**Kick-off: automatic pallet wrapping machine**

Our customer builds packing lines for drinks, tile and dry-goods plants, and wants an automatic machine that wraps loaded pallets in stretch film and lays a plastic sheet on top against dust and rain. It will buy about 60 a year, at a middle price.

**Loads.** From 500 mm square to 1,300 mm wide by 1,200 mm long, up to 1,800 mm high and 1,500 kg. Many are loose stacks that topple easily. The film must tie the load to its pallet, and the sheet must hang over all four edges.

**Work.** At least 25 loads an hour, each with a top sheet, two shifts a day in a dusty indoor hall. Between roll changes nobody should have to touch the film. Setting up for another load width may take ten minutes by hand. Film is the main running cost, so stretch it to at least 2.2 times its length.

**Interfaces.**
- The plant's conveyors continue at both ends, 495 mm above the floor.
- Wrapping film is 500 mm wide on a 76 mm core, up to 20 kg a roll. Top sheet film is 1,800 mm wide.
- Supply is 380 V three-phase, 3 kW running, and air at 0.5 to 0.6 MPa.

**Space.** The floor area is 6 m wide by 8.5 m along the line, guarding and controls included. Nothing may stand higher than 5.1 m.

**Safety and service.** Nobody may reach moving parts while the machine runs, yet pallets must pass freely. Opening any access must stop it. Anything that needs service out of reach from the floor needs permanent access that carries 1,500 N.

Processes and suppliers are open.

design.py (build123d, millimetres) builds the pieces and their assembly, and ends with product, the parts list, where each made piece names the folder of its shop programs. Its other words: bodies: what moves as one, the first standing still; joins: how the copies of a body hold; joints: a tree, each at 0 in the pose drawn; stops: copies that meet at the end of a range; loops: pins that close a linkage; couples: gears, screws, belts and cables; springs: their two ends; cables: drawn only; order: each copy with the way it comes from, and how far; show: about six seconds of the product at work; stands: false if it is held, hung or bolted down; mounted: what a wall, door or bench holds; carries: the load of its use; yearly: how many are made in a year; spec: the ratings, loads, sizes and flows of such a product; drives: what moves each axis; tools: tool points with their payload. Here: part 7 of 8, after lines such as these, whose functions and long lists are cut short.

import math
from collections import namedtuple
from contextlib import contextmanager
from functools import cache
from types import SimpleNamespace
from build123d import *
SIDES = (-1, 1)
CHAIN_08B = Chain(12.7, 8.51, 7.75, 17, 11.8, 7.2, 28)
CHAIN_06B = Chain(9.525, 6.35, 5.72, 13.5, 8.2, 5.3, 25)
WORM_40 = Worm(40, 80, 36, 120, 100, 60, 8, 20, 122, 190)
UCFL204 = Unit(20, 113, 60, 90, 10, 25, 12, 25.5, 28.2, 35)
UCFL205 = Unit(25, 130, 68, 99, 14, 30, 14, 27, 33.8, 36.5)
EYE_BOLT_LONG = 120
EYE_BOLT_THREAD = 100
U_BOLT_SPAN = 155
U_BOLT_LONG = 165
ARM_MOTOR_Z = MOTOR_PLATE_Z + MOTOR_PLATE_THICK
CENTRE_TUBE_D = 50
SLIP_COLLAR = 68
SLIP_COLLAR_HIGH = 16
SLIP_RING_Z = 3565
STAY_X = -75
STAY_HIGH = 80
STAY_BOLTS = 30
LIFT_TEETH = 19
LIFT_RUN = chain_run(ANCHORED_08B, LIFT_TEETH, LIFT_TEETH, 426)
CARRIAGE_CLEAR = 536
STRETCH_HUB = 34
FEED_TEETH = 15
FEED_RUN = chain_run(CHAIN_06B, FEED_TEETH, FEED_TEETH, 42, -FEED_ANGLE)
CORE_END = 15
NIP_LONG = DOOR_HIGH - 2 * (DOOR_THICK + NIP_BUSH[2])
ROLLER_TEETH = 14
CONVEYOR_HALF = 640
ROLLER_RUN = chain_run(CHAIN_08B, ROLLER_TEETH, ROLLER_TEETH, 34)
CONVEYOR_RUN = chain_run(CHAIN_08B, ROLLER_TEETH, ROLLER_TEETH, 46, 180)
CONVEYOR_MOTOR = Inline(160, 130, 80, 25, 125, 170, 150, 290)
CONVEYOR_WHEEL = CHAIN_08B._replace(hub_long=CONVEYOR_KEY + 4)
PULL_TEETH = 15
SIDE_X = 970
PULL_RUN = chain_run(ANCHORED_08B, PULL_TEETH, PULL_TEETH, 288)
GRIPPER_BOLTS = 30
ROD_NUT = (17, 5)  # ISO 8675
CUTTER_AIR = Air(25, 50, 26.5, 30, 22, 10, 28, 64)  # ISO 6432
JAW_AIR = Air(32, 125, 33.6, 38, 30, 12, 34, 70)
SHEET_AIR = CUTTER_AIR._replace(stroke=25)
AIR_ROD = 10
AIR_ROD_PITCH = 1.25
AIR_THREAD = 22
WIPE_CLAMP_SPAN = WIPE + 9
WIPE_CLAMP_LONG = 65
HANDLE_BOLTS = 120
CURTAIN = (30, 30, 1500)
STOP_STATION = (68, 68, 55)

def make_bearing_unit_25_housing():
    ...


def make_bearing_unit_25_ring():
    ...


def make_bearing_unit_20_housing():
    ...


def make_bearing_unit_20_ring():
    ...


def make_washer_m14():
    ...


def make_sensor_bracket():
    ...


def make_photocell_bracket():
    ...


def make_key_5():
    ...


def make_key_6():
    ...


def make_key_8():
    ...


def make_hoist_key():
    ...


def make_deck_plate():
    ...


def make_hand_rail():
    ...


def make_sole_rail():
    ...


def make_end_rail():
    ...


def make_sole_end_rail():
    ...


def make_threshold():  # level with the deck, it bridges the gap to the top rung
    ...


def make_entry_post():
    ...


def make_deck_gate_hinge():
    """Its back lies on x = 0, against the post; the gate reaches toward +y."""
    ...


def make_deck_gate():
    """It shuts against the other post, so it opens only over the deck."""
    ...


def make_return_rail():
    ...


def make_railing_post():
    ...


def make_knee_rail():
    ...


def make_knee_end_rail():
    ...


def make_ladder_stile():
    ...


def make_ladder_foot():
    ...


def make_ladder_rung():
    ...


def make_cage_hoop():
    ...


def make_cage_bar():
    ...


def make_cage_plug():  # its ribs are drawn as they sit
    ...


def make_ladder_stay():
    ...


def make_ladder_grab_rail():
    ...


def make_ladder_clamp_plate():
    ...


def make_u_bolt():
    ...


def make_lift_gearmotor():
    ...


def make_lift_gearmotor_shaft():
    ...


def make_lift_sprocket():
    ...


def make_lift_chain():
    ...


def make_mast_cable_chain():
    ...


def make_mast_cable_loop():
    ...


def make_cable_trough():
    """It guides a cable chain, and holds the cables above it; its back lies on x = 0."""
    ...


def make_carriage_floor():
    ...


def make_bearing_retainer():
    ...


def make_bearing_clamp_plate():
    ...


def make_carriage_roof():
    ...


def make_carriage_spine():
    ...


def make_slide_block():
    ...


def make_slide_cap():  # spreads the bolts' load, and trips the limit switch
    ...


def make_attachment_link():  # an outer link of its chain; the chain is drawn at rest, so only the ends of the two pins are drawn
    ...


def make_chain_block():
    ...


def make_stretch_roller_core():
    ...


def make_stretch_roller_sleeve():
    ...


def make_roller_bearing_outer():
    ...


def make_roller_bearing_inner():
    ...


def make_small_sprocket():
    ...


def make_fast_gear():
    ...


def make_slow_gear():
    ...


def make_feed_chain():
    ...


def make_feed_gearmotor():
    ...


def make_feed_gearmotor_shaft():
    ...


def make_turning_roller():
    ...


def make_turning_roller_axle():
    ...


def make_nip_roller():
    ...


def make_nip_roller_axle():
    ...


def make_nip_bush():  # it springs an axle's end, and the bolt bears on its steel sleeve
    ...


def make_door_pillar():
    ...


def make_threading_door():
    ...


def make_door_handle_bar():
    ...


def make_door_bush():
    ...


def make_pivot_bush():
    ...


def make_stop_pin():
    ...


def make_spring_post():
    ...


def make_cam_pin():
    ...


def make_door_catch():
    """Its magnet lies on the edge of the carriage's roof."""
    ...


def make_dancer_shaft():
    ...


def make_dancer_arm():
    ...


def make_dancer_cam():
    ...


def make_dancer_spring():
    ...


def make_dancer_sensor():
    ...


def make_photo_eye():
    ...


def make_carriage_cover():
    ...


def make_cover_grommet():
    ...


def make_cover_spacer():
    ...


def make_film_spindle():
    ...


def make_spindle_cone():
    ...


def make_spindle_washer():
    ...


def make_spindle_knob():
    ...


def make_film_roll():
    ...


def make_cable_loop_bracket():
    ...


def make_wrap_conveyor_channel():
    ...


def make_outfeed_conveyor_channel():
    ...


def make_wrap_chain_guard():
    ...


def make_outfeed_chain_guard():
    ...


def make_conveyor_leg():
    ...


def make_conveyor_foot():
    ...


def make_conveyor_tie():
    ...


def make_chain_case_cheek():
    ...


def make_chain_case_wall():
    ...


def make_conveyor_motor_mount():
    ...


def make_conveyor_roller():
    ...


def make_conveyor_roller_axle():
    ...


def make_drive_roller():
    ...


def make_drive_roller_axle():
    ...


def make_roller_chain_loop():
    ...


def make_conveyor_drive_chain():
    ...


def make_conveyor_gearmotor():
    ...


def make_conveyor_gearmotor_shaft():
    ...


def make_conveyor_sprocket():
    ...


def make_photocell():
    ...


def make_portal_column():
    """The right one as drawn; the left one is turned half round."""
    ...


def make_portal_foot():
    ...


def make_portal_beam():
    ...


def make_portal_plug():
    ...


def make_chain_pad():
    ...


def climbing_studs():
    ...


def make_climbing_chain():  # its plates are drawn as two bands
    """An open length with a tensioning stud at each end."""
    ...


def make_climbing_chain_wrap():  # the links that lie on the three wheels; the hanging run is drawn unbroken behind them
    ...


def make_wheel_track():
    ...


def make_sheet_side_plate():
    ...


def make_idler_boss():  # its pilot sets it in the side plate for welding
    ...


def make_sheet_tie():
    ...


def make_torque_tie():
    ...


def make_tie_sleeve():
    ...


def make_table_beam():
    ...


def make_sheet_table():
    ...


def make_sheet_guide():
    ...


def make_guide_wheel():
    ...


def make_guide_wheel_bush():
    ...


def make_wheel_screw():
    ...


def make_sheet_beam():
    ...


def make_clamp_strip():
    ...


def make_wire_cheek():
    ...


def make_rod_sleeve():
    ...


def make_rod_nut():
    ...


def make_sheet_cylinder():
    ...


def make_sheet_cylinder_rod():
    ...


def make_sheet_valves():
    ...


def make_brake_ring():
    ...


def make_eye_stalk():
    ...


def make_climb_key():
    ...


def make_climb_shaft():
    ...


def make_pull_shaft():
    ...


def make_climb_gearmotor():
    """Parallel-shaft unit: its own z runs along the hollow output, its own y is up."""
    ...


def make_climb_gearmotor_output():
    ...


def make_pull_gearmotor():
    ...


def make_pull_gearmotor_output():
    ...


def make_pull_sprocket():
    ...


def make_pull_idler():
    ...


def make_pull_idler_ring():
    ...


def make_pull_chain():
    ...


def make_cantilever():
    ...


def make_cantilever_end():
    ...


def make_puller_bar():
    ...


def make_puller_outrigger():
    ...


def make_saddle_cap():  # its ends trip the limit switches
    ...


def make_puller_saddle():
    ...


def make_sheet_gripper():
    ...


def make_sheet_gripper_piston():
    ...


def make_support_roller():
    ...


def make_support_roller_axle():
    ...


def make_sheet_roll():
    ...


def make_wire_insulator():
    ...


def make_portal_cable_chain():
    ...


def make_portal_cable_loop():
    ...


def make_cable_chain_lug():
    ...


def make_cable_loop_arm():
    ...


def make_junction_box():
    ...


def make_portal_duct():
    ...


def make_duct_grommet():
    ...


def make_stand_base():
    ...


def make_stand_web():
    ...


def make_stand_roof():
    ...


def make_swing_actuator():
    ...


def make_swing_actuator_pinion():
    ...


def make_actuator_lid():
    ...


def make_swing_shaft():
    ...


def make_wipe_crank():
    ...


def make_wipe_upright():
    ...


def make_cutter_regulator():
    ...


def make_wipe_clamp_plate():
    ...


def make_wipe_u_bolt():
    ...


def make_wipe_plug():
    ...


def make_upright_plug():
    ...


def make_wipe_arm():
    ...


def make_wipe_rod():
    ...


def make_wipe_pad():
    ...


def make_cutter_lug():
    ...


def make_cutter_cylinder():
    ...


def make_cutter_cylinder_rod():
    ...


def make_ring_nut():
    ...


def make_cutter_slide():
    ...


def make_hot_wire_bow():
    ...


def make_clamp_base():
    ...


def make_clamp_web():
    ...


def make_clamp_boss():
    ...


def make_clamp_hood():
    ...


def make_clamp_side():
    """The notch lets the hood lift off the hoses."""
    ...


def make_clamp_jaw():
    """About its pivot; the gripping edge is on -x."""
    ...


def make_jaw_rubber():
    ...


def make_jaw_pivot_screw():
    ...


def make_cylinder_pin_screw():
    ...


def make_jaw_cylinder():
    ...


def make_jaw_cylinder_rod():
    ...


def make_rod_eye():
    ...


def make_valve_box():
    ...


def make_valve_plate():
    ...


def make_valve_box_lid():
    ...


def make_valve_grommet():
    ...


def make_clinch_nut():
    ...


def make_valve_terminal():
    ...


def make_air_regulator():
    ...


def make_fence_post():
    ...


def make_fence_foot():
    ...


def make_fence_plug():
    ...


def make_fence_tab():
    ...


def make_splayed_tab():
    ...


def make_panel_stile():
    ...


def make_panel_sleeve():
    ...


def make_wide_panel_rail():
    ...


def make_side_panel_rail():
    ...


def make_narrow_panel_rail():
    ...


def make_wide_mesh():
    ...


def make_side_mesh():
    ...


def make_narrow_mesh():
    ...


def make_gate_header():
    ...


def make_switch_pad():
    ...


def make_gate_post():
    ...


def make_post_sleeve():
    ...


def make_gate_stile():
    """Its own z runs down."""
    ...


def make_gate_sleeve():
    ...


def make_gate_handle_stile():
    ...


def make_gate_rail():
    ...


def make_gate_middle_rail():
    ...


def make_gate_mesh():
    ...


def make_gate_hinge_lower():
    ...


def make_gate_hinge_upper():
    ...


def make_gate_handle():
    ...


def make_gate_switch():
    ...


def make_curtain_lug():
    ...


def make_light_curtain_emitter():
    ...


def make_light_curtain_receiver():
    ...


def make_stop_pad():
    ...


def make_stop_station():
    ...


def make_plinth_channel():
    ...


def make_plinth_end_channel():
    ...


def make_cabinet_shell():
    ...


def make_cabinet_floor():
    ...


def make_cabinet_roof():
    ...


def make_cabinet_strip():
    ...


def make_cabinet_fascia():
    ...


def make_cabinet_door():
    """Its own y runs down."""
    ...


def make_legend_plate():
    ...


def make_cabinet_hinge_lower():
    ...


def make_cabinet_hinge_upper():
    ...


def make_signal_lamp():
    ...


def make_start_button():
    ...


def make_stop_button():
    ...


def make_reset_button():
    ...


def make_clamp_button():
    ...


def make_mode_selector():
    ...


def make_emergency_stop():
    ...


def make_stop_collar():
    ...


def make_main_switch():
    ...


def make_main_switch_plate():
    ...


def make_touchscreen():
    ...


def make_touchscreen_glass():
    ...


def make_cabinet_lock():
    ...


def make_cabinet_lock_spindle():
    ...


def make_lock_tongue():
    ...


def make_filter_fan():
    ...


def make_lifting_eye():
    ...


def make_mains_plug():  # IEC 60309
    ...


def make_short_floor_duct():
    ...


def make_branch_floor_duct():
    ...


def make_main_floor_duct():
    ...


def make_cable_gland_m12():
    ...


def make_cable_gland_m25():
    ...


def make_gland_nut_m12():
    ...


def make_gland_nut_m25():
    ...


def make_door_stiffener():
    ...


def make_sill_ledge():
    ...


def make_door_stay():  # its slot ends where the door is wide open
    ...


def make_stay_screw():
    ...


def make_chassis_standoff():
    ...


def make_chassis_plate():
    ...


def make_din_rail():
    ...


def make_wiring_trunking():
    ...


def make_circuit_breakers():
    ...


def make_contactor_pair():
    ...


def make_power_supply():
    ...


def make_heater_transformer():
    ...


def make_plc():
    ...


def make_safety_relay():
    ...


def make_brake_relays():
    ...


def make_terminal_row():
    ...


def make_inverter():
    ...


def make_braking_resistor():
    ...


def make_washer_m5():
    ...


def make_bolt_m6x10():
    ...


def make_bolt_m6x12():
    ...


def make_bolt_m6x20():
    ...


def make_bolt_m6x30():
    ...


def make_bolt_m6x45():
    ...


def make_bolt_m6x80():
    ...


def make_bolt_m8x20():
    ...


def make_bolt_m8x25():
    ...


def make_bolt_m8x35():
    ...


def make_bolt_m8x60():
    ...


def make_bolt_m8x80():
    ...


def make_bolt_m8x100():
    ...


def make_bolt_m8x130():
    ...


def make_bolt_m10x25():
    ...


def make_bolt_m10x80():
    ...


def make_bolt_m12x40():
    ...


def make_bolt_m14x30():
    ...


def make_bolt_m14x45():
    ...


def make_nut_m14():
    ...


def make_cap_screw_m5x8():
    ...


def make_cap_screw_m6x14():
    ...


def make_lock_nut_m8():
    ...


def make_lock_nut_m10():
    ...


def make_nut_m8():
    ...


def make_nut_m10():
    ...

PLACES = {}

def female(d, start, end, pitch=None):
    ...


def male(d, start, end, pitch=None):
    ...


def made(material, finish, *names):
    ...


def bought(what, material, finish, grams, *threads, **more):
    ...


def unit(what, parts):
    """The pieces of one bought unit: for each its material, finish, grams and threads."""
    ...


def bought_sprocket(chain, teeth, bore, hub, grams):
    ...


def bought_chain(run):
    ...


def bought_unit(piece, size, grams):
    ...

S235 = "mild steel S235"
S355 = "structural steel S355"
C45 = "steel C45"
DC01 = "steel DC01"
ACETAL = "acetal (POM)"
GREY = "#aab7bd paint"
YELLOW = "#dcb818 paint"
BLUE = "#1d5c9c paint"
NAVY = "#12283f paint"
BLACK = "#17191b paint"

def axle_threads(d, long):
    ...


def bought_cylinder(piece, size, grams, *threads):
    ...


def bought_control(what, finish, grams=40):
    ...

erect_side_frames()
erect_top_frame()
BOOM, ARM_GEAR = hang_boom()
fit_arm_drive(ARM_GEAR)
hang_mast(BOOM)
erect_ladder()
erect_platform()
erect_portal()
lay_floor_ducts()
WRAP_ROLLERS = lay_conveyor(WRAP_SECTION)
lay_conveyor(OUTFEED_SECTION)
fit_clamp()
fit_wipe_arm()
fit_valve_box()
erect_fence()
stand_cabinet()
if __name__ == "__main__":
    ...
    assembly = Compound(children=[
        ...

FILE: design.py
        *[place * make_bolt_m12x40() for place in PLACES["Bolt M12x40"]],  # Bolt M12x40
        *[place * make_lift_gearmotor() for place in PLACES["Lift gearmotor"]],  # Lift gearmotor
        *[place * make_lift_gearmotor_shaft() for place in PLACES["Lift gearmotor shaft"]],  # Lift gearmotor shaft
        *[place * make_lift_sprocket() for place in PLACES["Lift sprocket"]],  # Lift sprocket
        *[place * make_bolt_m8x20() for place in PLACES["Bolt M8x20"]],  # Bolt M8x20
        *[place * make_carriage_floor() for place in PLACES["Carriage floor"]],  # Carriage floor
        *[place * make_carriage_spine() for place in PLACES["Carriage spine"]],  # Carriage spine
        *[place * make_bolt_m8x25() for place in PLACES["Bolt M8x25"]],  # Bolt M8x25
        *[place * make_chain_block() for place in PLACES["Chain block"]],  # Chain block
        *[place * make_attachment_link() for place in PLACES["Attachment link"]],  # Attachment link
        *[place * make_cable_loop_bracket() for place in PLACES["Cable loop bracket"]],  # Cable loop bracket
        *[place * make_stop_pin() for place in PLACES["Stop pin"]],  # Stop pin
        *[place * make_pivot_bush() for place in PLACES["Pivot bush"]],  # Pivot bush
        *[place * make_bearing_clamp_plate() for place in PLACES["Bearing clamp plate"]],  # Bearing clamp plate
        *[place * make_stretch_roller_core() for place in PLACES["Stretch roller core"]],  # Stretch roller core
        *[place * make_stretch_roller_sleeve() for place in PLACES["Stretch roller sleeve"]],  # Stretch roller sleeve
        *[place * make_roller_bearing_outer() for place in PLACES["Roller bearing outer"]],  # Roller bearing outer
        *[place * make_roller_bearing_inner() for place in PLACES["Roller bearing inner"]],  # Roller bearing inner
        *[place * make_bearing_retainer() for place in PLACES["Bearing retainer"]],  # Bearing retainer
        *[place * make_turning_roller_axle() for place in PLACES["Turning roller axle"]],  # Turning roller axle
        *[place * make_turning_roller() for place in PLACES["Turning roller"]],  # Turning roller
        *[place * make_threading_door() for place in PLACES["Threading door"]],  # Threading door
        *[place * make_door_handle_bar() for place in PLACES["Door handle bar"]],  # Door handle bar
        *[place * make_door_bush() for place in PLACES["Door bush"]],  # Door bush
        *[place * make_nip_bush() for place in PLACES["Nip bush"]],  # Nip bush
        *[place * make_nip_roller_axle() for place in PLACES["Nip roller axle"]],  # Nip roller axle
        *[place * make_nip_roller() for place in PLACES["Nip roller"]],  # Nip roller
        *[place * make_bolt_m6x20() for place in PLACES["Bolt M6x20"]],  # Bolt M6x20
        *[place * make_door_pillar() for place in PLACES["Door pillar"]],  # Door pillar
        *[place * make_dancer_shaft() for place in PLACES["Dancer shaft"]],  # Dancer shaft
        *[place * make_dancer_arm() for place in PLACES["Dancer arm"]],  # Dancer arm

        *[place * make_carriage_roof() for place in PLACES["Carriage roof"]],  # Carriage roof
        *[place * make_sensor_bracket() for place in PLACES["Sensor bracket"]],  # Sensor bracket
        *[place * make_photocell_bracket() for place in PLACES["Photocell bracket"]],  # Photocell bracket
        *[place * make_door_catch() for place in PLACES["Door catch"]],  # Door catch
        *[place * make_spring_post() for place in PLACES["Spring post"]],  # Spring post
        *[place * make_dancer_cam() for place in PLACES["Dancer cam"]],  # Dancer cam
        *[place * make_cam_pin() for place in PLACES["Cam pin"]],  # Cam pin
        *[place * make_dancer_spring() for place in PLACES["Dancer spring"]],  # Dancer spring
        *[place * make_dancer_sensor() for place in PLACES["Dancer sensor"]],  # Dancer sensor
        *[place * make_feed_gearmotor() for place in PLACES["Feed gearmotor"]],  # Feed gearmotor
        *[place * make_feed_gearmotor_shaft() for place in PLACES["Feed gearmotor shaft"]],  # Feed gearmotor shaft
        *[place * make_bolt_m8x35() for place in PLACES["Bolt M8x35"]],  # Bolt M8x35
        *[place * make_lock_nut_m8() for place in PLACES["Lock nut M8"]],  # Lock nut M8
        *[place * make_key_5() for place in PLACES["Key 5"]],  # Key 5
        *[place * make_slow_gear() for place in PLACES["Slow gear"]],  # Slow gear
        *[place * make_fast_gear() for place in PLACES["Fast gear"]],  # Fast gear
        *[place * make_small_sprocket() for place in PLACES["Small sprocket"]],  # Small sprocket
        *[place * make_feed_chain() for place in PLACES["Feed chain"]],  # Feed chain
        *[place * make_photo_eye() for place in PLACES["Photo eye"]],  # Photo eye
        *[place * make_cover_spacer() for place in PLACES["Cover spacer"]],  # Cover spacer
        *[place * make_carriage_cover() for place in PLACES["Carriage cover"]],  # Carriage cover
        *[place * make_cover_grommet() for place in PLACES["Cover grommet"]],  # Cover grommet
        *[place * make_bolt_m8x80() for place in PLACES["Bolt M8x80"]],  # Bolt M8x80
        *[place * make_slide_block() for place in PLACES["Slide block"]],  # Slide block
        *[place * make_slide_cap() for place in PLACES["Slide cap"]],  # Slide cap
        *[place * make_bolt_m8x100() for place in PLACES["Bolt M8x100"]],  # Bolt M8x100
        *[place * make_film_spindle() for place in PLACES["Film spindle"]],  # Film spindle
        *[place * make_bolt_m10x25() for place in PLACES["Bolt M10x25"]],  # Bolt M10x25
        *[place * make_spindle_cone() for place in PLACES["Spindle cone"]],  # Spindle cone
        *[place * make_film_roll() for place in PLACES["Film roll"]],  # Film roll
        *[place * make_spindle_washer() for place in PLACES["Spindle washer"]],  # Spindle washer
        *[place * make_spindle_knob() for place in PLACES["Spindle knob"]],  # Spindle knob
        *[place * make_lift_chain() for place in PLACES["Lift chain"]],  # Lift chain
        *[place * make_cable_trough() for place in PLACES["Cable trough"]],  # Cable trough
        *[place * make_mast_cable_chain() for place in PLACES["Mast cable chain"]],  # Mast cable chain
        *[place * make_mast_cable_loop() for place in PLACES["Mast cable loop"]],  # Mast cable loop
        *[place * make_ladder_stile() for place in PLACES["Ladder stile"]],  # Ladder stile
        *[place * make_ladder_rung() for place in PLACES["Ladder rung"]],  # Ladder rung
        *[place * make_ladder_foot() for place in PLACES["Ladder foot"]],  # Ladder foot
        *[place * make_ladder_grab_rail() for place in PLACES["Ladder grab rail"]],  # Ladder grab rail
        *[place * make_ladder_stay() for place in PLACES["Ladder stay"]],  # Ladder stay
        *[place * make_ladder_clamp_plate() for place in PLACES["Ladder clamp plate"]],  # Ladder clamp plate
        *[place * make_cage_hoop() for place in PLACES["Cage hoop"]],  # Cage hoop
        *[place * make_cage_bar() for place in PLACES["Cage bar"]],  # Cage bar
        *[place * make_cage_plug() for place in PLACES["Cage plug"]],  # Cage plug
        *[place * make_u_bolt() for place in PLACES["U bolt"]],  # U bolt
        *[place * make_nut_m10() for place in PLACES["Nut M10"]],  # Nut M10
        *[place * make_deck_plate() for place in PLACES["Deck plate"]],  # Deck plate
        *[place * make_sole_rail() for place in PLACES["Sole rail"]],  # Sole rail
        *[place * make_threshold() for place in PLACES["Threshold"]],  # Threshold
        *[place * make_railing_post() for place in PLACES["Railing post"]],  # Railing post
        *[place * make_knee_rail() for place in PLACES["Knee rail"]],  # Knee rail
        *[place * make_entry_post() for place in PLACES["Entry post"]],  # Entry post
        *[place * make_hand_rail() for place in PLACES["Hand rail"]],  # Hand rail
        *[place * make_return_rail() for place in PLACES["Return rail"]],  # Return rail
        *[place * make_sole_end_rail() for place in PLACES["Sole end rail"]],  # Sole end rail
        *[place * make_knee_end_rail() for place in PLACES["Knee end rail"]],  # Knee end rail
        *[place * make_end_rail() for place in PLACES["End rail"]],  # End rail
        *[place * make_deck_gate_hinge() for place in PLACES["Deck gate hinge"]],  # Deck gate hinge
        *[place * make_deck_gate() for place in PLACES["Deck gate"]],  # Deck gate
        *[place * make_portal_beam() for place in PLACES["Portal beam"]],  # Portal beam
        *[place * make_portal_column() for place in PLACES["Portal column"]],  # Portal column
        *[place * make_portal_foot() for place in PLACES["Portal foot"]],  # Portal foot
        *[place * make_chain_pad() for place in PLACES["Chain pad"]],  # Chain pad
        *[place * make_wheel_track() for place in PLACES["Wheel track"]],  # Wheel track
        *[place * make_cable_chain_lug() for place in PLACES["Cable chain lug"]],  # Cable chain lug
        *[place * make_portal_duct() for place in PLACES["Portal duct"]],  # Portal duct
        *[place * make_portal_plug() for place in PLACES["Portal plug"]],  # Portal plug
        *[place * make_duct_grommet() for place in PLACES["Duct grommet"]],  # Duct grommet
        *[place * make_junction_box() for place in PLACES["Junction box"]],  # Junction box
        *[place * make_sheet_side_plate() for place in PLACES["Sheet side plate"]],  # Sheet side plate
        *[place * make_torque_tie() for place in PLACES["Torque tie"]],  # Torque tie
        *[place * make_sheet_tie() for place in PLACES["Sheet tie"]],  # Sheet tie
        *[place * make_table_beam() for place in PLACES["Table beam"]],  # Table beam
        *[place * make_sheet_guide() for place in PLACES["Sheet guide"]],  # Sheet guide
        *[place * make_tie_sleeve() for place in PLACES["Tie sleeve"]],  # Tie sleeve
        *[place * make_sheet_table() for place in PLACES["Sheet table"]],  # Sheet table
        *[place * make_cantilever() for place in PLACES["Cantilever"]],  # Cantilever
        *[place * make_cantilever_end() for place in PLACES["Cantilever end"]],  # Cantilever end
        *[place * make_idler_boss() for place in PLACES["Idler boss"]],  # Idler boss
        *[place * make_cutter_lug() for place in PLACES["Cutter lug"]],  # Cutter lug
        *[place * make_eye_stalk() for place in PLACES["Eye stalk"]],  # Eye stalk
        *[place * make_cable_loop_arm() for place in PLACES["Cable loop arm"]],  # Cable loop arm
        *[place * make_pull_idler_ring() for place in PLACES["Pull idler ring"]],  # Pull idler ring
        *[place * make_pull_idler() for place in PLACES["Pull idler"]],  # Pull idler
        *[place * make_bearing_unit_20_housing() for place in PLACES["Bearing unit 20 housing"]],  # Bearing unit 20 housing
        *[place * make_bearing_unit_20_ring() for place in PLACES["Bearing unit 20 ring"]],  # Bearing unit 20 ring
        *[place * make_pull_sprocket() for place in PLACES["Pull sprocket"]],  # Pull sprocket
        *[place * make_pull_shaft() for place in PLACES["Pull shaft"]],  # Pull shaft
        *[place * make_key_6() for place in PLACES["Key 6"]],  # Key 6
        *[place * make_pull_gearmotor() for place in PLACES["Pull gearmotor"]],  # Pull gearmotor
        *[place * make_pull_gearmotor_output() for place in PLACES["Pull gearmotor output"]],  # Pull gearmotor output
        *[place * make_climb_shaft() for place in PLACES["Climb shaft"]],  # Climb shaft
        *[place * make_climb_key() for place in PLACES["Climb key"]],  # Climb key
        *[place * make_climb_gearmotor() for place in PLACES["Climb gearmotor"]],  # Climb gearmotor
        *[place * make_climb_gearmotor_output() for place in PLACES["Climb gearmotor output"]],  # Climb gearmotor output
        *[place * make_hoist_key() for place in PLACES["Hoist key"]],  # Hoist key
        *[place * make_bearing_unit_25_housing() for place in PLACES["Bearing unit 25 housing"]],  # Bearing unit 25 housing
        *[place * make_bearing_unit_25_ring() for place in PLACES["Bearing unit 25 ring"]],  # Bearing unit 25 ring
        *[place * make_bolt_m14x45() for place in PLACES["Bolt M14x45"]],  # Bolt M14x45
        *[place * make_washer_m14() for place in PLACES["Washer M14"]],  # Washer M14
        *[place * make_nut_m14() for place in PLACES["Nut M14"]],  # Nut M14
        *[place * make_bolt_m10x80() for place in PLACES["Bolt M10x80"]],  # Bolt M10x80
        *[place * make_lock_nut_m10() for place in PLACES["Lock nut M10"]],  # Lock nut M10
        *[place * make_sheet_cylinder() for place in PLACES["Sheet cylinder"]],  # Sheet cylinder
        *[place * make_sheet_cylinder_rod() for place in PLACES["Sheet cylinder rod"]],  # Sheet cylinder rod
        *[place * make_ring_nut() for place in PLACES["Ring nut"]],  # Ring nut
        *[place * make_rod_nut() for place in PLACES["Rod nut"]],  # Rod nut
        *[place * make_sheet_beam() for place in PLACES["Sheet beam"]],  # Sheet beam
        *[place * make_rod_sleeve() for place in PLACES["Rod sleeve"]],  # Rod sleeve
        *[place * make_clamp_strip() for place in PLACES["Clamp strip"]],  # Clamp strip
        *[place * make_wire_cheek() for place in PLACES["Wire cheek"]],  # Wire cheek
        *[place * make_wire_insulator() for place in PLACES["Wire insulator"]],  # Wire insulator
        *[place * make_support_roller_axle() for place in PLACES["Support roller axle"]],  # Support roller axle
        *[place * make_support_roller() for place in PLACES["Support roller"]],  # Support roller
        *[place * make_brake_ring() for place in PLACES["Brake ring"]],  # Brake ring
        *[place * make_sheet_valves() for place in PLACES["Sheet valves"]],  # Sheet valves
        *[place * make_guide_wheel_bush() for place in PLACES["Guide wheel bush"]],  # Guide wheel bush
        *[place * make_guide_wheel() for place in PLACES["Guide wheel"]],  # Guide wheel
        *[place * make_wheel_screw() for place in PLACES["Wheel screw"]],  # Wheel screw
        *[place * make_sheet_roll() for place in PLACES["Sheet roll"]],  # Sheet roll
        *[place * make_puller_bar() for place in PLACES["Puller bar"]],  # Puller bar
        *[place * make_puller_outrigger() for place in PLACES["Puller outrigger"]],  # Puller outrigger
        *[place * make_sheet_gripper() for place in PLACES["Sheet gripper"]],  # Sheet gripper
        *[place * make_sheet_gripper_piston() for place in PLACES["Sheet gripper piston"]],  # Sheet gripper piston
        *[place * make_bolt_m6x30() for place in PLACES["Bolt M6x30"]],  # Bolt M6x30
        *[place * make_pull_chain() for place in PLACES["Pull chain"]],  # Pull chain
        *[place * make_puller_saddle() for place in PLACES["Puller saddle"]],  # Puller saddle
        *[place * make_saddle_cap() for place in PLACES["Saddle cap"]],  # Saddle cap
        *[place * make_bolt_m8x130() for place in PLACES["Bolt M8x130"]],  # Bolt M8x130
        *[place * make_climbing_chain() for place in PLACES["Climbing chain"]],  # Climbing chain
        *[place * make_climbing_chain_wrap() for place in PLACES["Climbing chain wrap"]],  # Climbing chain wrap
        *[place * make_portal_cable_chain() for place in PLACES["Portal cable chain"]],  # Portal cable chain
        *[place * make_portal_cable_loop() for place in PLACES["Portal cable loop"]],  # Portal cable loop
        *[place * make_main_floor_duct() for place in PLACES["Main floor duct"]],  # Main floor duct
        *[place * make_short_floor_duct() for place in PLACES["Short floor duct"]],  # Short floor duct
        *[place * make_branch_floor_duct() for place in PLACES["Branch floor duct"]],  # Branch floor duct
        *[place * make_wrap_conveyor_channel() for place in PLACES["Wrap conveyor channel"]],  # Wrap conveyor channel
        *[place * make_conveyor_leg() for place in PLACES["Conveyor leg"]],  # Conveyor leg
        *[place * make_conveyor_tie() for place in PLACES["Conveyor tie"]],  # Conveyor tie
        *[place * make_conveyor_foot() for place in PLACES["Conveyor foot"]],  # Conveyor foot
        *[place * make_chain_case_cheek() for place in PLACES["Chain case cheek"]],  # Chain case cheek
        *[place * make_chain_case_wall() for place in PLACES["Chain case wall"]],  # Chain case wall
        *[place * make_conveyor_motor_mount() for place in PLACES["Conveyor motor mount"]],  # Conveyor motor mount
        *[place * make_conveyor_roller_axle() for place in PLACES["Conveyor roller axle"]],  # Conveyor roller axle
        *[place * make_conveyor_roller() for place in PLACES["Conveyor roller"]],  # Conveyor roller
        *[place * make_drive_roller_axle() for place in PLACES["Drive roller axle"]],  # Drive roller axle
        *[place * make_drive_roller() for place in PLACES["Drive roller"]],  # Drive roller
        *[place * make_roller_chain_loop() for place in PLACES["Roller chain loop"]],  # Roller chain loop
        *[place * make_conveyor_gearmotor() for place in PLACES["Conveyor gearmotor"]],  # Conveyor gearmotor
        *[place * make_conveyor_gearmotor_shaft() for place in PLACES["Conveyor gearmotor shaft"]],  # Conveyor gearmotor shaft
        *[place * make_conveyor_sprocket() for place in PLACES["Conveyor sprocket"]],  # Conveyor sprocket
        *[place * make_conveyor_drive_chain() for place in PLACES["Conveyor drive chain"]],  # Conveyor drive chain
        *[place * make_nut_m8() for place in PLACES["Nut M8"]],  # Nut M8
        *[place * make_bolt_m8x60() for place in PLACES["Bolt M8x60"]],  # Bolt M8x60
        *[place * make_wrap_chain_guard() for place in PLACES["Wrap chain guard"]],  # Wrap chain guard
        *[place * make_bolt_m6x10() for place in PLACES["Bolt M6x10"]],  # Bolt M6x10
        *[place * make_photocell() for place in PLACES["Photocell"]],  # Photocell
        *[place * make_outfeed_conveyor_channel() for place in PLACES["Outfeed conveyor channel"]],  # Outfeed conveyor channel
        *[place * make_outfeed_chain_guard() for place in PLACES["Outfeed chain guard"]],  # Outfeed chain guard
        *[place * make_clamp_base() for place in PLACES["Clamp base"]],  # Clamp base
        *[place * make_clamp_web() for place in PLACES["Clamp web"]],  # Clamp web
        *[place * make_clamp_boss() for place in PLACES["Clamp boss"]],  # Clamp boss
        *[place * make_clamp_jaw() for place in PLACES["Clamp jaw"]],  # Clamp jaw
        *[place * make_jaw_rubber() for place in PLACES["Jaw rubber"]],  # Jaw rubber
        *[place * make_jaw_pivot_screw() for place in PLACES["Jaw pivot screw"]],  # Jaw pivot screw
        *[place * make_jaw_cylinder() for place in PLACES["Jaw cylinder"]],  # Jaw cylinder
        *[place * make_jaw_cylinder_rod() for place in PLACES["Jaw cylinder rod"]],  # Jaw cylinder rod
        *[place * make_rod_eye() for place in PLACES["Rod eye"]],  # Rod eye
        *[place * make_cylinder_pin_screw() for place in PLACES["Cylinder pin screw"]],  # Cylinder pin screw
        *[place * make_clamp_hood() for place in PLACES["Clamp hood"]],  # Clamp hood
        *[place * make_clamp_side() for place in PLACES["Clamp side"]],  # Clamp side
        *[place * make_clamp_button() for place in PLACES["Clamp button"]],  # Clamp button
        *[place * make_bolt_m6x12() for place in PLACES["Bolt M6x12"]],  # Bolt M6x12
        *[place * make_stand_base() for place in PLACES["Stand base"]],  # Stand base
        *[place * make_stand_web() for place in PLACES["Stand web"]],  # Stand web
        *[place * make_bolt_m14x30() for place in PLACES["Bolt M14x30"]],  # Bolt M14x30
        *[place * make_wipe_crank() for place in PLACES["Wipe crank"]],  # Wipe crank
        *[place * make_wipe_upright() for place in PLACES["Wipe upright"]],  # Wipe upright
        *[place * make_wipe_clamp_plate() for place in PLACES["Wipe clamp plate"]],  # Wipe clamp plate
        *[place * make_swing_shaft() for place in PLACES["Swing shaft"]],  # Swing shaft
        *[place * make_stand_roof() for place in PLACES["Stand roof"]],  # Stand roof
        *[place * make_key_8() for place in PLACES["Key 8"]],  # Key 8
        *[place * make_swing_actuator() for place in PLACES["Swing actuator"]],  # Swing actuator
        *[place * make_swing_actuator_pinion() for place in PLACES["Swing actuator pinion"]],  # Swing actuator pinion
        *[place * make_actuator_lid() for place in PLACES["Actuator lid"]],  # Actuator lid
        *[place * make_upright_plug() for place in PLACES["Upright plug"]],  # Upright plug
        *[place * make_wipe_arm() for place in PLACES["Wipe arm"]],  # Wipe arm
        *[place * make_cutter_cylinder() for place in PLACES["Cutter cylinder"]],  # Cutter cylinder
        *[place * make_cutter_cylinder_rod() for place in PLACES["Cutter cylinder rod"]],  # Cutter cylinder rod
        *[place * make_cutter_slide() for place in PLACES["Cutter slide"]],  # Cutter slide
        *[place * make_hot_wire_bow() for place in PLACES["Hot wire bow"]],  # Hot wire bow
        *[place * make_wipe_rod() for place in PLACES["Wipe rod"]],  # Wipe rod
        *[place * make_wipe_pad() for place in PLACES["Wipe pad"]],  # Wipe pad
        *[place * make_wipe_plug() for place in PLACES["Wipe plug"]],  # Wipe plug
        *[place * make_wipe_u_bolt() for place in PLACES["Wipe u bolt"]],  # Wipe u bolt
        *[place * make_cutter_regulator() for place in PLACES["Cutter regulator"]],  # Cutter regulator
        *[place * make_valve_box() for place in PLACES["Valve box"]],  # Valve box
        *[place * make_clinch_nut() for place in PLACES["Clinch nut"]],  # Clinch nut
        *[place * make_valve_grommet() for place in PLACES["Valve grommet"]],  # Valve grommet
        *[place * make_valve_plate() for place in PLACES["Valve plate"]],  # Valve plate
        *[place * make_valve_terminal() for place in PLACES["Valve terminal"]],  # Valve terminal
        *[place * make_air_regulator() for place in PLACES["Air regulator"]],  # Air regulator
        *[place * make_valve_box_lid() for place in PLACES["Valve box lid"]],  # Valve box lid
        *[place * make_cap_screw_m5x8() for place in PLACES["Cap screw M5x8"]],  # Cap screw M5x8
        *[place * make_fence_post() for place in PLACES["Fence post"]],  # Fence post
        *[place * make_fence_foot() for place in PLACES["Fence foot"]],  # Fence foot
        *[place * make_fence_tab() for place in PLACES["Fence tab"]],  # Fence tab
        *[place * make_curtain_lug() for place in PLACES["Curtain lug"]],  # Curtain lug
        *[place * make_fence_plug() for place in PLACES["Fence plug"]],  # Fence plug
        *[place * make_panel_stile() for place in PLACES["Panel stile"]],  # Panel stile
        *[place * make_wide_panel_rail() for place in PLACES["Wide panel rail"]],  # Wide panel rail
        *[place * make_wide_mesh() for place in PLACES["Wide mesh"]],  # Wide mesh
        *[place * make_panel_sleeve() for place in PLACES["Panel sleeve"]],  # Panel sleeve
        *[place * make_side_panel_rail() for place in PLACES["Side panel rail"]],  # Side panel rail
        *[place * make_side_mesh() for place in PLACES["Side mesh"]],  # Side mesh
        *[place * make_gate_post() for place in PLACES["Gate post"]],  # Gate post
        *[place * make_gate_header() for place in PLACES["Gate header"]],  # Gate header
        *[place * make_switch_pad() for place in PLACES["Switch pad"]],  # Switch pad
        *[place * make_gate_hinge_lower() for place in PLACES["Gate hinge lower"]],  # Gate hinge lower
        *[place * make_bolt_m6x80() for place in PLACES["Bolt M6x80"]],  # Bolt M6x80
        *[place * make_post_sleeve() for place in PLACES["Post sleeve"]],  # Post sleeve
        *[place * make_gate_switch() for place in PLACES["Gate switch"]],  # Gate switch
        *[place * make_gate_stile() for place in PLACES["Gate stile"]],  # Gate stile
        *[place * make_gate_rail() for place in PLACES["Gate rail"]],  # Gate rail
        *[place * make_gate_handle_stile() for place in PLACES["Gate handle stile"]],  # Gate handle stile
        *[place * make_gate_mesh() for place in PLACES["Gate mesh"]],  # Gate mesh
        *[place * make_gate_middle_rail() for place in PLACES["Gate middle rail"]],  # Gate middle rail
        *[place * make_gate_hinge_upper() for place in PLACES["Gate hinge upper"]],  # Gate hinge upper
        *[place * make_bolt_m6x45() for place in PLACES["Bolt M6x45"]],  # Bolt M6x45
        *[place * make_gate_sleeve() for place in PLACES["Gate sleeve"]],  # Gate sleeve
        *[place * make_gate_handle() for place in PLACES["Gate handle"]],  # Gate handle
        *[place * make_cap_screw_m6x14() for place in PLACES["Cap screw M6x14"]],  # Cap screw M6x14
        *[place * make_narrow_panel_rail() for place in PLACES["Narrow panel rail"]],  # Narrow panel rail
        *[place * make_narrow_mesh() for place in PLACES["Narrow mesh"]],  # Narrow mesh
        *[place * make_splayed_tab() for place in PLACES["Splayed tab"]],  # Splayed tab
        *[place * make_stop_pad() for place in PLACES["Stop pad"]],  # Stop pad
        *[place * make_stop_station() for place in PLACES["Stop station"]],  # Stop station
        *[place * make_emergency_stop() for place in PLACES["Emergency stop"]],  # Emergency stop
        *[place * make_light_curtain_emitter() for place in PLACES["Light curtain emitter"]],  # Light curtain emitter
        *[place * make_light_curtain_receiver() for place in PLACES["Light curtain receiver"]],  # Light curtain receiver
        *[place * make_cabinet_floor() for place in PLACES["Cabinet floor"]],  # Cabinet floor
        *[place * make_plinth_channel() for place in PLACES["Plinth channel"]],  # Plinth channel
        *[place * make_plinth_end_channel() for place in PLACES["Plinth end channel"]],  # Plinth end channel
        *[place * make_cabinet_shell() for place in PLACES["Cabinet shell"]],  # Cabinet shell
        *[place * make_chassis_standoff() for place in PLACES["Chassis standoff"]],  # Chassis standoff
        *[place * make_cabinet_strip() for place in PLACES["Cabinet strip"]],  # Cabinet strip
        *[place * make_sill_ledge() for place in PLACES["Sill ledge"]],  # Sill ledge
        *[place * make_cabinet_roof() for place in PLACES["Cabinet roof"]],  # Cabinet roof
        *[place * make_cabinet_fascia() for place in PLACES["Cabinet fascia"]],  # Cabinet fascia
        *[place * make_cabinet_hinge_lower() for place in PLACES["Cabinet hinge lower"]],  # Cabinet hinge lower
        *[place * make_lifting_eye() for place in PLACES["Lifting eye"]],  # Lifting eye
        *[place * make_filter_fan() for place in PLACES["Filter fan"]],  # Filter fan
        *[place * make_cable_gland_m12() for place in PLACES["Cable gland M12"]],  # Cable gland M12
        *[place * make_gland_nut_m12() for place in PLACES["Gland nut M12"]],  # Gland nut M12
        *[place * make_cable_gland_m25() for place in PLACES["Cable gland M25"]],  # Cable gland M25
        *[place * make_gland_nut_m25() for place in PLACES["Gland nut M25"]],  # Gland nut M25
        *[place * make_chassis_plate() for place in PLACES["Chassis plate"]],  # Chassis plate
        *[place * make_din_rail() for place in PLACES["Din rail"]],  # Din rail
        *[place * make_wiring_trunking() for place in PLACES["Wiring trunking"]],  # Wiring trunking
        *[place * make_inverter() for place in PLACES["Inverter"]],  # Inverter
        *[place * make_braking_resistor() for place in PLACES["Braking resistor"]],  # Braking resistor
        *[place * make_circuit_breakers() for place in PLACES["Circuit breakers"]],  # Circuit breakers
        *[place * make_contactor_pair() for place in PLACES["Contactor pair"]],  # Contactor pair
        *[place * make_power_supply() for place in PLACES["Power supply"]],  # Power supply
        *[place * make_heater_transformer() for place in PLACES["Heater transformer"]],  # Heater transformer
        *[place * make_plc() for place in PLACES["Plc"]],  # Plc
        *[place * make_safety_relay() for place in PLACES["Safety relay"]],  # Safety relay
        *[place * make_brake_relays() for place in PLACES["Brake relays"]],  # Brake relays
        *[place * make_terminal_row() for place in PLACES["Terminal row"]],  # Terminal row
        *[place * make_cabinet_door() for place in PLACES["Cabinet door"]],  # Cabinet door
        *[place * make_cabinet_hinge_upper() for place in PLACES["Cabinet hinge upper"]],  # Cabinet hinge upper
        *[place * make_door_stiffener() for place in PLACES["Door stiffener"]],  # Door stiffener
        *[place * make_door_stay() for place in PLACES["Door stay"]],  # Door stay
        *[place * make_stay_screw() for place in PLACES["Stay screw"]],  # Stay screw
        *[place * make_legend_plate() for place in PLACES["Legend plate"]],  # Legend plate
        *[place * make_stop_collar() for place in PLACES["Stop collar"]],  # Stop collar
        *[place * make_main_switch_plate() for place in PLACES["Main switch plate"]],  # Main switch plate
        *[place * make_main_switch() for place in PLACES["Main switch"]],  # Main switch
        *[place * make_signal_lamp() for place in PLACES["Signal lamp"]],  # Signal lamp
        *[place * make_mode_selector() for place in PLACES["Mode selector"]],  # Mode selector
        *[place * make_start_button() for place in PLACES["Start button"]],  # Start button
        *[place * make_stop_button() for place in PLACES["Stop button"]],  # Stop button
        *[place * make_reset_button() for place in PLACES["Reset button"]],  # Reset button
        *[place * make_cabinet_lock() for place in PLACES["Cabinet lock"]],  # Cabinet lock
        *[place * make_cabinet_lock_spindle() for place in PLACES["Cabinet lock spindle"]],  # Cabinet lock spindle
        *[place * make_lock_tongue() for place in PLACES["Lock tongue"]],  # Lock tongue
        *[place * make_washer_m5() for place in PLACES["Washer M5"]],  # Washer M5
        *[place * make_touchscreen() for place in PLACES["Touchscreen"]],  # Touchscreen
        *[place * make_touchscreen_glass() for place in PLACES["Touchscreen glass"]],  # Touchscreen glass
        *[place * make_mains_plug() for place in PLACES["Mains plug"]],  # Mains plug
    ])

product = {
    "name": "Automatic rotary-arm pallet wrapping machine",
    "yearly": 60,
    "pieces": {
        **bought_unit("Bearing unit 25", UCFL205, 520),
        **bought_unit("Bearing unit 20", UCFL204, 390),
        **made(S235, GREY, "Stop block", "Sensor bracket"),
        "Washer M6": {"bought": "ISO7089 M6"},
        "Washer M8": {"bought": "ISO7089 M8"},
        "Washer M10": {"bought": "ISO7089 M10"},
        "Washer M12": {"bought": "ISO7089 M12"},
        "Washer M14": {"bought": "ISO7089 M14"},
        "Dowel": {"bought": "ISO2338 8x24"},
        "Eye bolt": bought("eye bolt DIN 444 LB, M12 x 120, 8.8", "steel", "zinc steel", 130,
            male(12, (EYE_BOLT_LONG - EYE_BOLT_THREAD, 0, 0), (EYE_BOLT_LONG, 0, 0))),
        "Rivet nut": bought("blind rivet nut M8, flush head, sheet 3-5.5, steel", "steel", "zinc steel", 7,
            female(8, (0, 0, -8), (0, 0, -18))),
        "Earth stud": bought("earthing weld stud M6 x 12 with contact flange 13, steel 4.8", S235, "copper", 3,
            male(6, (0, 0, 1), (0, 0, 12))),
        "Ring lug": bought("ring terminal M6 for 6 mm2", "copper", "zinc steel", 3),
        "Cable clip": bought("cushioned P-clip 22, for M4", "steel", "black rubber", 12),
        "Key 5": bought("round-ended shaft key 5 x 5 x 20, DIN 6885", C45, "steel", 4),
        "Key 6": bought("round-ended shaft key 6 x 6 x 20, DIN 6885", C45, "steel", 5),
        "Key 8": bought("round-ended shaft key 8 x 7 x 20, DIN 6885", C45, "steel", 8),
        "Hoist key": bought("round-ended shaft key 8 x 7 x 28, DIN 6885", C45, "steel", 11),
        "Limit switch": bought("inductive proximity limit switch, block, range 15 mm, 24 V PNP", "PBT", "black plastic", 70),
        **made(S235, GREY, "Post foot", "Lower post", "Cable post", "Splice plate", "Upper post", "Front beam", "Rear beam", "Cross beam",
            "Bridge beam"),
        **made(S235, GREY, "Knee brace", "Bearing plate", "Gear case wall", "Tie pad"),
        "Gantry grommet": bought("open grommet for a 50 mm hole in a 4 mm wall", "rubber EPDM", "black rubber", 8),
        **made(S235, GREY, "Deck beam", "Deck joist"),
        **made(S235, YELLOW, "Deck plate", "Hand rail", "Sole rail", "End rail", "Sole end rail", "Threshold", "Return rail",
            "Railing post", "Entry post", "Knee rail", "Knee end rail"),
        **made(S235, YELLOW, "Ladder stile", "Ladder foot", "Ladder rung", "Cage hoop", "Cage bar", "Ladder stay", "Ladder grab rail",
            "Ladder clamp plate"),
        "Cage plug": bought("tube end plug for tube 20 x 1.5", "polyethylene", "#dcb818 plastic", 2),
        **unit("self-closing ladder gate for posts at 520 centres, 570 high, with weld-on spring hinge",
            {"Deck gate hinge": (S235, YELLOW, 1250), "Deck gate": (S235, YELLOW, 5500)}),
        "U bolt": bought("square U-bolt M10 for 140 mm tube", "steel", "zinc steel", 300,
            *[male(10, (s * U_BOLT_SPAN / 2, 0, U_BOLT_LONG - 40), (s * U_BOLT_SPAN / 2, 0, U_BOLT_LONG)) for s in SIDES]),
        **made(S235, YELLOW, "Boom", "Hub neck", "Hub rib", "Lift motor pad", "Mast flange", "Mast", "Mast end", "Mast gusset", "Home flag",
            "Take up bar"),
        **made(S355, YELLOW, "Hub flange"),
        **made(S235, GREY, "Motor plate", "Slip ring stay", "Counterweight"),
        **made(S235, "bright steel", "Guide bar"),
        **made(S235, "zinc steel", "Centre tube"),
        **made(ACETAL, "black plastic", "Centre bush", "Chain guide"),
        "Grease plug": bought("ribbed blanking plug for a 50 mm hole", "polyethylene", "black plastic", 6),
        **made(C45, "blackened steel", "Arm gear", "Arm pinion"),
        **unit("slewing ring, sealed crossed roller bearing 160 x 295 x 35, static 173 kN",
            {"Slewing ring outer": ("bearing steel 100Cr6", "blackened steel", 6500),
            "Slewing ring inner": ("bearing steel 100Cr6", "blackened steel", 4900)}),
        **unit("worm gear motor size 75, 20:1, IEC 90S 1.1 kW 1420 rpm 400 V, brake 8 N m",
            {"Arm gearmotor": ("aluminium", NAVY, 23000), "Arm gearmotor shaft": (C45, "steel", 1850)}),
        **unit("worm gear motor size 50, 60:1, IEC 71 0.37 kW 1370 rpm 400 V, brake 5 N m",
            {"Lift gearmotor": ("aluminium", NAVY, 9800), "Lift gearmotor shaft": (C45, "steel", 1400)}),
        **unit("slip ring, bore 50, 12 power circuits 440 V 10 A and 14 signal circuits behind an earthed screen",
            {"Slip ring housing": ("aluminium", BLACK, 1900,
            *[female(6, (STAY_X, s * STAY_BOLTS / 2, ARM_MOTOR_Z + STAY_HIGH - 14 - SLIP_RING_Z),
            (STAY_X + 14, s * STAY_BOLTS / 2, ARM_MOTOR_Z + STAY_HIGH - 14 - SLIP_RING_Z)) for s in SIDES]),
                                                              "Slip ring rotor": ("aluminium", "aluminium", 800,
                                                                  female(6, (0, -SLIP_COLLAR / 2, SLIP_COLLAR_HIGH / 2),
                                                                  (0, -CENTRE_TUBE_D / 2, SLIP_COLLAR_HIGH / 2)))}),
        **unit("idler sprocket 08B-1, 19 teeth, with sealed ball bearing, bore 12",
            {"Lift idler": (C45, "blackened steel", 260), "Lift idler ring": ("bearing steel 100Cr6", "steel", 45)}),
        **made(DC01, BLACK, "Cable trough"),
        **unit("cable chain 25 x 38, R 62, 37 links, for 1750 of travel",
            {"Mast cable chain": ("PA6-GF30", "black plastic", 130), "Mast cable loop": ("PA6-GF30", "black plastic", 390)}),
        "Lift sprocket": bought_sprocket(CHAIN_08B, LIFT_TEETH, 25, 50, 450),
        "Lift chain": bought_chain(LIFT_RUN),
        "Arm grommet": bought("open grommet for a 36 mm hole in a 4 mm wall", "rubber EPDM", "black rubber", 5),
        "Boom plug": bought("tube end plug for tube 140 x 120 x 4", "polyethylene", "#dcb818 plastic", 65),
        "Rubber buffer": bought("rubber buffer 30 x 20 with stud M8", "rubber NR", "black rubber", 30, male(8, (0, 0, 0), (0, 0, -16))),
        "Home switch": bought("inductive proximity home switch, block, range 15 mm, 24 V PNP", "PBT", "black plastic", 70),
        **made(S235, YELLOW, "Carriage floor", "Carriage roof", "Carriage spine", "Threading door", "Door handle bar", "Dancer arm",
            "Dancer shaft", "Bearing retainer", "Bearing clamp plate"),
        **made(DC01, YELLOW, "Carriage cover"),
        **made(S235, "zinc steel", "Panel sleeve", "Gate sleeve", "Post sleeve"),
        **made(S235, "zinc steel", "Chain block", "Door pillar", "Dancer cam", "Cover spacer", "Film spindle", "Cable loop bracket",
            "Slide cap"),
        **made(C45, "blackened steel", "Stretch roller core", "Fast gear", "Slow gear"),
        **made("rubber NBR", "#6c777a rubber", "Stretch roller sleeve"),
        **made(ACETAL, "black plastic", "Slide block", "Door bush", "Pivot bush", "Spindle cone"),
        **made("spring steel", "steel", "Dancer spring"),
        "Cover grommet": bought("open grommet for a 16 mm hole in a 1.5 mm wall", "rubber EPDM", "black rubber", 1),
        "Roller bearing outer": {"bought": "BEARING 6004"},
        "Roller bearing inner": {"bought": "BEARING 6004"},
        "Stop pin": bought("slotted spring pin ISO 8752, 6 x 24", "spring steel", "blackened steel", 3.3),
        "Attachment link": bought("connecting link 08B-1 with K2 attachments on both sides, cottered pins", "steel", "blackened steel", 17),
        "Spindle knob": bought("star knob 50, M10x20 stud, DIN 6336", "PA6 and steel", "black plastic", 45,
            male(10, (0, 0, 0), (0, 0, -20))),
        "Spring post": bought("grooved pin with neck, DIN 1469, 6 x 40", "steel", "steel", 9),
        "Cam pin": bought("grooved pin with neck, DIN 1469, 6 x 24", "steel", "steel", 5),
        "Small sprocket": bought_sprocket(CHAIN_06B, FEED_TEETH, CORE_END, STRETCH_HUB, 160),
        "Feed chain": bought_chain(FEED_RUN),
        **unit("helical gear motor 5:1, 0.37 kW 1370 rpm 400 V",
            {"Feed gearmotor": ("aluminium", BLUE, 7200), "Feed gearmotor shaft": (C45, "steel", 500)}),
        **unit("aluminium idler roller 40 x 530 with sealed bearings, axle 12 tapped M6",
            {"Turning roller": ("aluminium", "aluminium", 400),
            "Turning roller axle": ("steel", "zinc steel", 460, *axle_threads(6, CARRIAGE_CLEAR))}),
        **unit("aluminium idler roller 30 x 504 with sealed bearings, axle 12 tapped M6",
            {"Nip roller": ("aluminium", "aluminium", 290), "Nip roller axle": ("steel", "zinc steel", 440, *axle_threads(6, NIP_LONG))}),
        "Nip bush": bought("flanged rubber bush with steel sleeve, bore 6, for a 14 mm hole in a 4 mm wall", "rubber NBR", "black rubber", 3),
        "Door catch": bought("magnetic catch with two-channel safety switch 24 V, 30 kg", "PA6", "black plastic", 60),
        "Dancer sensor": bought("analogue inductive position sensor 0-10 V, block", "PBT", "black plastic", 70),
        "Photo eye": bought("diffuse photoelectric sensor, block, 24 V PNP", "PBT", "black plastic", 60),
        "Spindle washer": bought("large washer M10, 10.5 x 40 x 3", "steel", "zinc steel", 27),
        "Film roll": bought("stretch film roll 500 mm, 23 um, core 76", "LDPE", "#e9e9e4 plastic", 18000),
        **made(S355, GREY, "Wrap conveyor channel", "Outfeed conveyor channel"),

        **made(S235, GREY, "Conveyor leg", "Conveyor foot", "Conveyor tie", "Chain case cheek", "Chain case wall", "Conveyor motor mount"),
        **made(DC01, YELLOW, "Wrap chain guard", "Outfeed chain guard"),
        **unit("conveyor roller 80 x 3 x 1280 with two sprockets 08B 14 teeth and sealed bearings, 300 kg",
            {"Conveyor roller": ("steel", "zinc steel", 7750),
            "Conveyor roller axle": ("steel", "zinc steel", 2500, *axle_threads(10, 2 * CONVEYOR_HALF))}),
        **unit("conveyor roller 80 x 3 x 1280 with three sprockets 08B 14 teeth and sealed bearings, 300 kg",
            {"Drive roller": ("steel", "zinc steel", 7850),
            "Drive roller axle": ("steel", "zinc steel", 2500, *axle_threads(10, 2 * CONVEYOR_HALF))}),
        **unit("helical gear motor 30:1, 0.75 kW 1400 rpm 400 V",
            {"Conveyor gearmotor": ("aluminium", NAVY, 16500), "Conveyor gearmotor shaft": (C45, "steel", 1800)}),
        "Conveyor sprocket": bought_sprocket(CONVEYOR_WHEEL, ROLLER_TEETH, CONVEYOR_MOTOR.shaft, 42, 360),
        "Roller chain loop": bought_chain(ROLLER_RUN),
        "Conveyor drive chain": bought_chain(CONVEYOR_RUN),
        "Photocell": bought("diffuse photoelectric sensor for the pallet, block, 24 V PNP", "PBT", "black plastic", 60),
        **made(S235, GREY, "Portal column", "Portal foot", "Portal beam", "Chain pad", "Cable chain lug", "Portal duct"),
        **made(S235, YELLOW, "Sheet side plate", "Sheet tie", "Torque tie", "Cantilever", "Cable loop arm"),
        **made(S235, YELLOW, "Tie sleeve", "Table beam", "Sheet guide", "Cantilever end", "Idler boss", "Eye stalk"),
        **made(S235, YELLOW, "Sheet beam", "Rod sleeve", "Wire cheek"),
        **made(S355, "bright steel", "Wheel track"),
        **made(DC01, YELLOW, "Sheet table"),
        **made(S235, "zinc steel", "Saddle cap"),
        **made("aluminium 6061-T6", YELLOW, "Puller bar", "Puller outrigger"),
        **made(C45, "bright steel", "Climb shaft", "Pull shaft"),
        **made(ACETAL, "black plastic", "Puller saddle"),
        **unit("flanged track roller 50 with sealed ball bearings on an eccentric bush, bore 12, static 8 kN",
            {"Guide wheel": ("bearing steel 100Cr6", "bright steel", 780), "Guide wheel bush": (C45, "bright steel", 100)}),
        **bought_cylinder("Sheet cylinder", SHEET_AIR, 150, male(SHEET_AIR.nose, (0, 0, 0), (0, 0, AIR_THREAD))),
        "Rod nut": bought("thin hexagon nut M10 x 1.25", "steel", "zinc steel", 7,
            female(AIR_ROD, (0, 0, 0), (0, 0, ROD_NUT[1]), AIR_ROD_PITCH)),
        "Sheet valves": bought("valve terminal, three solenoid valves 5/2 G1/8, 24 V 2 W, with seven sensor sockets", "aluminium",
            "aluminium", 550),
        "Clamp strip": bought("self-adhesive EPDM foam strip 10 x 10, cut 1800", "foam", "black rubber", 25),
        "Brake ring": bought("felt washer 15 x 50 x 4", "felt", "grey plastic", 2),
        **unit("parallel-shaft gear motor 60:1, hollow output 25, 0.55 kW 1400 rpm 400 V, brake 8 N m",
            {"Climb gearmotor": ("aluminium", "#163e72 paint", 16000), "Climb gearmotor output": (C45, "steel", 630)}),
        **unit("worm gear motor size 40, 20:1, hollow output 20, 0.25 kW 1370 rpm 400 V",
            {"Pull gearmotor": ("aluminium", NAVY, 7000), "Pull gearmotor output": (C45, "steel", 390)}),
        **unit("idler sprocket 08B-1, 15 teeth, with sealed ball bearing, bore 12",
            {"Pull idler": (C45, "blackened steel", 150), "Pull idler ring": ("bearing steel 100Cr6", "steel", 45)}),
        **unit("steel roller 60 x 1934 with sealed bearings, axle 15 tapped M8",
            {"Support roller": ("steel", "zinc steel", 4500),
            "Support roller axle": ("steel", "zinc steel", 2650, *axle_threads(8, 2 * SIDE_X))}),
        **unit("sheet gripper, air cylinder 16 x 8, spring return",
            {"Sheet gripper": ("aluminium", "aluminium", 400,
            *[female(6, (s * GRIPPER_BOLTS / 2, 0, 0), (s * GRIPPER_BOLTS / 2, 0, -15)) for s in SIDES]),
            "Sheet gripper piston": ("steel", "chrome", 60)}),
        **unit("cable chain 25 x 38, R 62, 37 links, for 1800 of travel",
            {"Portal cable chain": ("PA6-GF30", "black plastic", 130), "Portal cable loop": ("PA6-GF30", "black plastic", 390)}),
        **unit("roller chain 08B-1, 251 pitches, with two tensioning studs M12",
            {"Climbing chain": ("steel", "blackened steel", 2270, *[male(12, (0, 0, a), (0, 0, b)) for a, b in climbing_studs()]),
            "Climbing chain wrap": ("steel", "blackened steel", 195)}),
        "Pull chain": bought_chain(PULL_RUN),
        "Climb key": bought("round-ended shaft key 8 x 7 x 63, DIN 6885", C45, "steel", 27),
        "Duct grommet": bought("open grommet for a 32 mm hole in a 1.5 mm wall", "rubber EPDM", "black rubber", 3),
        "Pull sprocket": bought_sprocket(CHAIN_08B, PULL_TEETH, WORM_40.shaft, 40, 280),
        "Wheel screw": {"bought": "ISO4017 M12x65"},
        "Portal plug": bought("tube end plug for tube 100 x 100 x 4", "polyethylene", "#aab7bd plastic", 40),
        "Sheet roll": bought("top sheet film roll 1800 mm, core 76", "LDPE", "#9aa7ad plastic", 8200, prop=True),
        "Wire insulator": bought("ceramic standoff insulator 16 x 24 with stud M6 and sprung wire terminal, 5 mm take-up", "ceramic",
            "white plastic", 14, male(6, (0, 0, 0), (0, 0, -6))),
        "Junction box": bought("terminal box 260 x 80 x 55, IP65, with 48 terminals, a screen between power and signals, and glands", "aluminium", GREY, 900),
        **made(S235, YELLOW, "Stand base", "Stand web", "Stand roof", "Wipe crank", "Wipe upright", "Wipe arm", "Wipe clamp plate",
            "Cutter lug", "Clamp base", "Clamp web", "Clamp boss"),
        **made(DC01, YELLOW, "Clamp hood", "Clamp side"),
        **made(S235, GREY, "Actuator lid", "Post duct"),
        **made(DC01, "#969fa2 paint", "Valve box", "Valve box lid"),
        **made(S235, "zinc steel", "Wipe rod", "Hot wire bow", "Clamp jaw", "Valve plate"),
        **made(S355, "bright steel", "Swing shaft"),
        **made(ACETAL, "#dcb818 plastic", "Cutter slide"),
        **made("foam", "black rubber", "Wipe pad"),
        **made("rubber NBR", "#8b9496 rubber", "Jaw rubber"),
        **unit("rotary air cylinder, rack and pinion, bore 63, 17 N m at 5 bar, cushioned adjustable stops, reed switches",
            {"Swing actuator": ("aluminium", BLACK, 3000), "Swing actuator pinion": ("steel", "steel", 470)}),
        **bought_cylinder("Cutter cylinder", CUTTER_AIR, 175, male(CUTTER_AIR.nose, (0, 0, 0), (0, 0, AIR_THREAD))),
        **bought_cylinder("Jaw cylinder", JAW_AIR, 370),
        "Rod eye": bought("rod eye, bore 10, tapped M10 x 1.25", "steel", "zinc steel", 70,
            female(AIR_ROD, (0, 0, 0), (0, 0, AIR_THREAD + 3), AIR_ROD_PITCH)),
        "Ring nut": bought("thin hexagon nut M22 x 1.5", "steel", "zinc steel", 11, female(22, (0, 0, 0), (0, 0, 6))),
        "Jaw pivot screw": bought("ISO 7379 shoulder screw 12 x 16, M10, thread lock", "steel", "blackened steel", 40,
            male(10, (0, 0, 0), (0, 0, -16))),
        "Cylinder pin screw": bought("ISO 7379 shoulder screw 10 x 16, M8, thread lock", "steel", "blackened steel", 23,
            male(8, (0, 0, 0), (0, 0, -12))),
        "Wipe u bolt": bought("square U-bolt M8 for 40 mm tube", "steel", "zinc steel", 65,
            *[male(8, (s * WIPE_CLAMP_SPAN / 2, 0, WIPE_CLAMP_LONG - 25), (s * WIPE_CLAMP_SPAN / 2, 0, WIPE_CLAMP_LONG)) for s in SIDES]),
        "Wipe plug": bought("tube end plug for tube 40 x 40 x 2", "polyethylene", "#dcb818 plastic", 8),
        "Valve grommet": bought("open grommet for a 44 mm hole in a 2 mm wall", "rubber EPDM", "black rubber", 5),
        "Clinch nut": {"bought": "CLINCH M5"},
        "Upright plug": bought("tube end plug for tube 60 x 60 x 3", "polyethylene", "#dcb818 plastic", 16),
        "Valve terminal": bought("valve terminal, five solenoid valves 5/2 G1/8, 24 V 2 W", "aluminium", "aluminium", 1300),
        "Cutter regulator": bought("miniature air pressure regulator G1/8 with reverse flow", "aluminium", BLACK, 120),
        "Clamp button": bought_control("push button 22 mm, green, 1 NO", "#1f9c76 plastic"),
        "Air regulator": bought("filter regulator with dump valve G1/4, 0.5 to 0.6 MPa", "aluminium", "aluminium", 600),
        **made(S235, YELLOW, "Fence post", "Fence foot", "Fence tab", "Splayed tab", "Panel stile", "Wide panel rail", "Side panel rail",
            "Narrow panel rail"),
        **made(S235, YELLOW, "Gate header", "Switch pad", "Gate stile", "Gate handle stile", "Gate rail", "Gate middle rail"),
        **made(S235, YELLOW, "Gate post", "Curtain lug", "Stop pad"),
        **{f"Light curtain {half}": bought(f"safety light curtain {half}, type 4, 30 mm, 1500 high, with muting beams for the load, 24 V 5 W",
            "aluminium", "#f0d028 paint", 1400, *axle_threads(6, CURTAIN[2])) for half in ("emitter", "receiver")},
        "Stop station": bought("yellow box for one 22 mm control, IP65, with gland", "PA6", "#f0d028 plastic", 130,
            female(22, (0, 0, STOP_STATION[2]), (0, 0, STOP_STATION[2] - 18))),
        "Wide mesh": bought("welded wire mesh 30 x 30 x 3, cut 1013 x 2105", S235, YELLOW, 7750),
        "Side mesh": bought("welded wire mesh 30 x 30 x 3, cut 878 x 2105", S235, YELLOW, 6750),
        "Narrow mesh": bought("welded wire mesh 30 x 30 x 3, cut 313 x 2105", S235, YELLOW, 2350),
        "Gate mesh": bought("welded wire mesh 30 x 30 x 3, cut 566 x 2048", S235, YELLOW, 4200),
        **unit("screw-on lift-off hinge 72 x 56", {"Gate hinge lower": (S235, BLACK, 73), "Gate hinge upper": (S235, BLACK, 56)}),
        "Gate handle": bought("bow handle, 120 centres, tapped M6", "PA6-GF30", "black plastic", 60,
            *[female(6, (s * HANDLE_BOLTS / 2, 0, 0), (s * HANDLE_BOLTS / 2, 0, 14)) for s in SIDES]),
        "Gate switch": bought("safety gate switch with holding magnet, two channels, 24 V", "PBT", "#b9bcbc plastic", 90),
        "Fence plug": bought("tube end plug for tube 60 x 60 x 1.5", "polyethylene", "#dcb818 plastic", 16),
        **made(S235, BLACK, "Plinth channel", "Plinth end channel"),
        **made(DC01, "#5b6078 paint", "Cabinet shell", "Cabinet floor", "Cabinet roof", "Cabinet strip"),
        **made(DC01, "#e4b84e paint", "Cabinet door", "Cabinet fascia"),
        **made(DC01, "#23426b paint", "Legend plate"),
        **made(S235, "#5b6078 paint", "Chassis standoff", "Sill ledge"),
        **made(S235, "#e4b84e paint", "Door stiffener"),
        **made(S235, "zinc steel", "Lock tongue", "Door stay"),
        **made("galvanised steel DX51D", "zinc steel", "Chassis plate"),
        **made(S235, GREY, "Photocell bracket"),
        **unit("weld-on barrel hinge 14 x 72",
            {"Cabinet hinge lower": (S235, "#5b6078 paint", 60), "Cabinet hinge upper": (S235, "#5b6078 paint", 45)}),
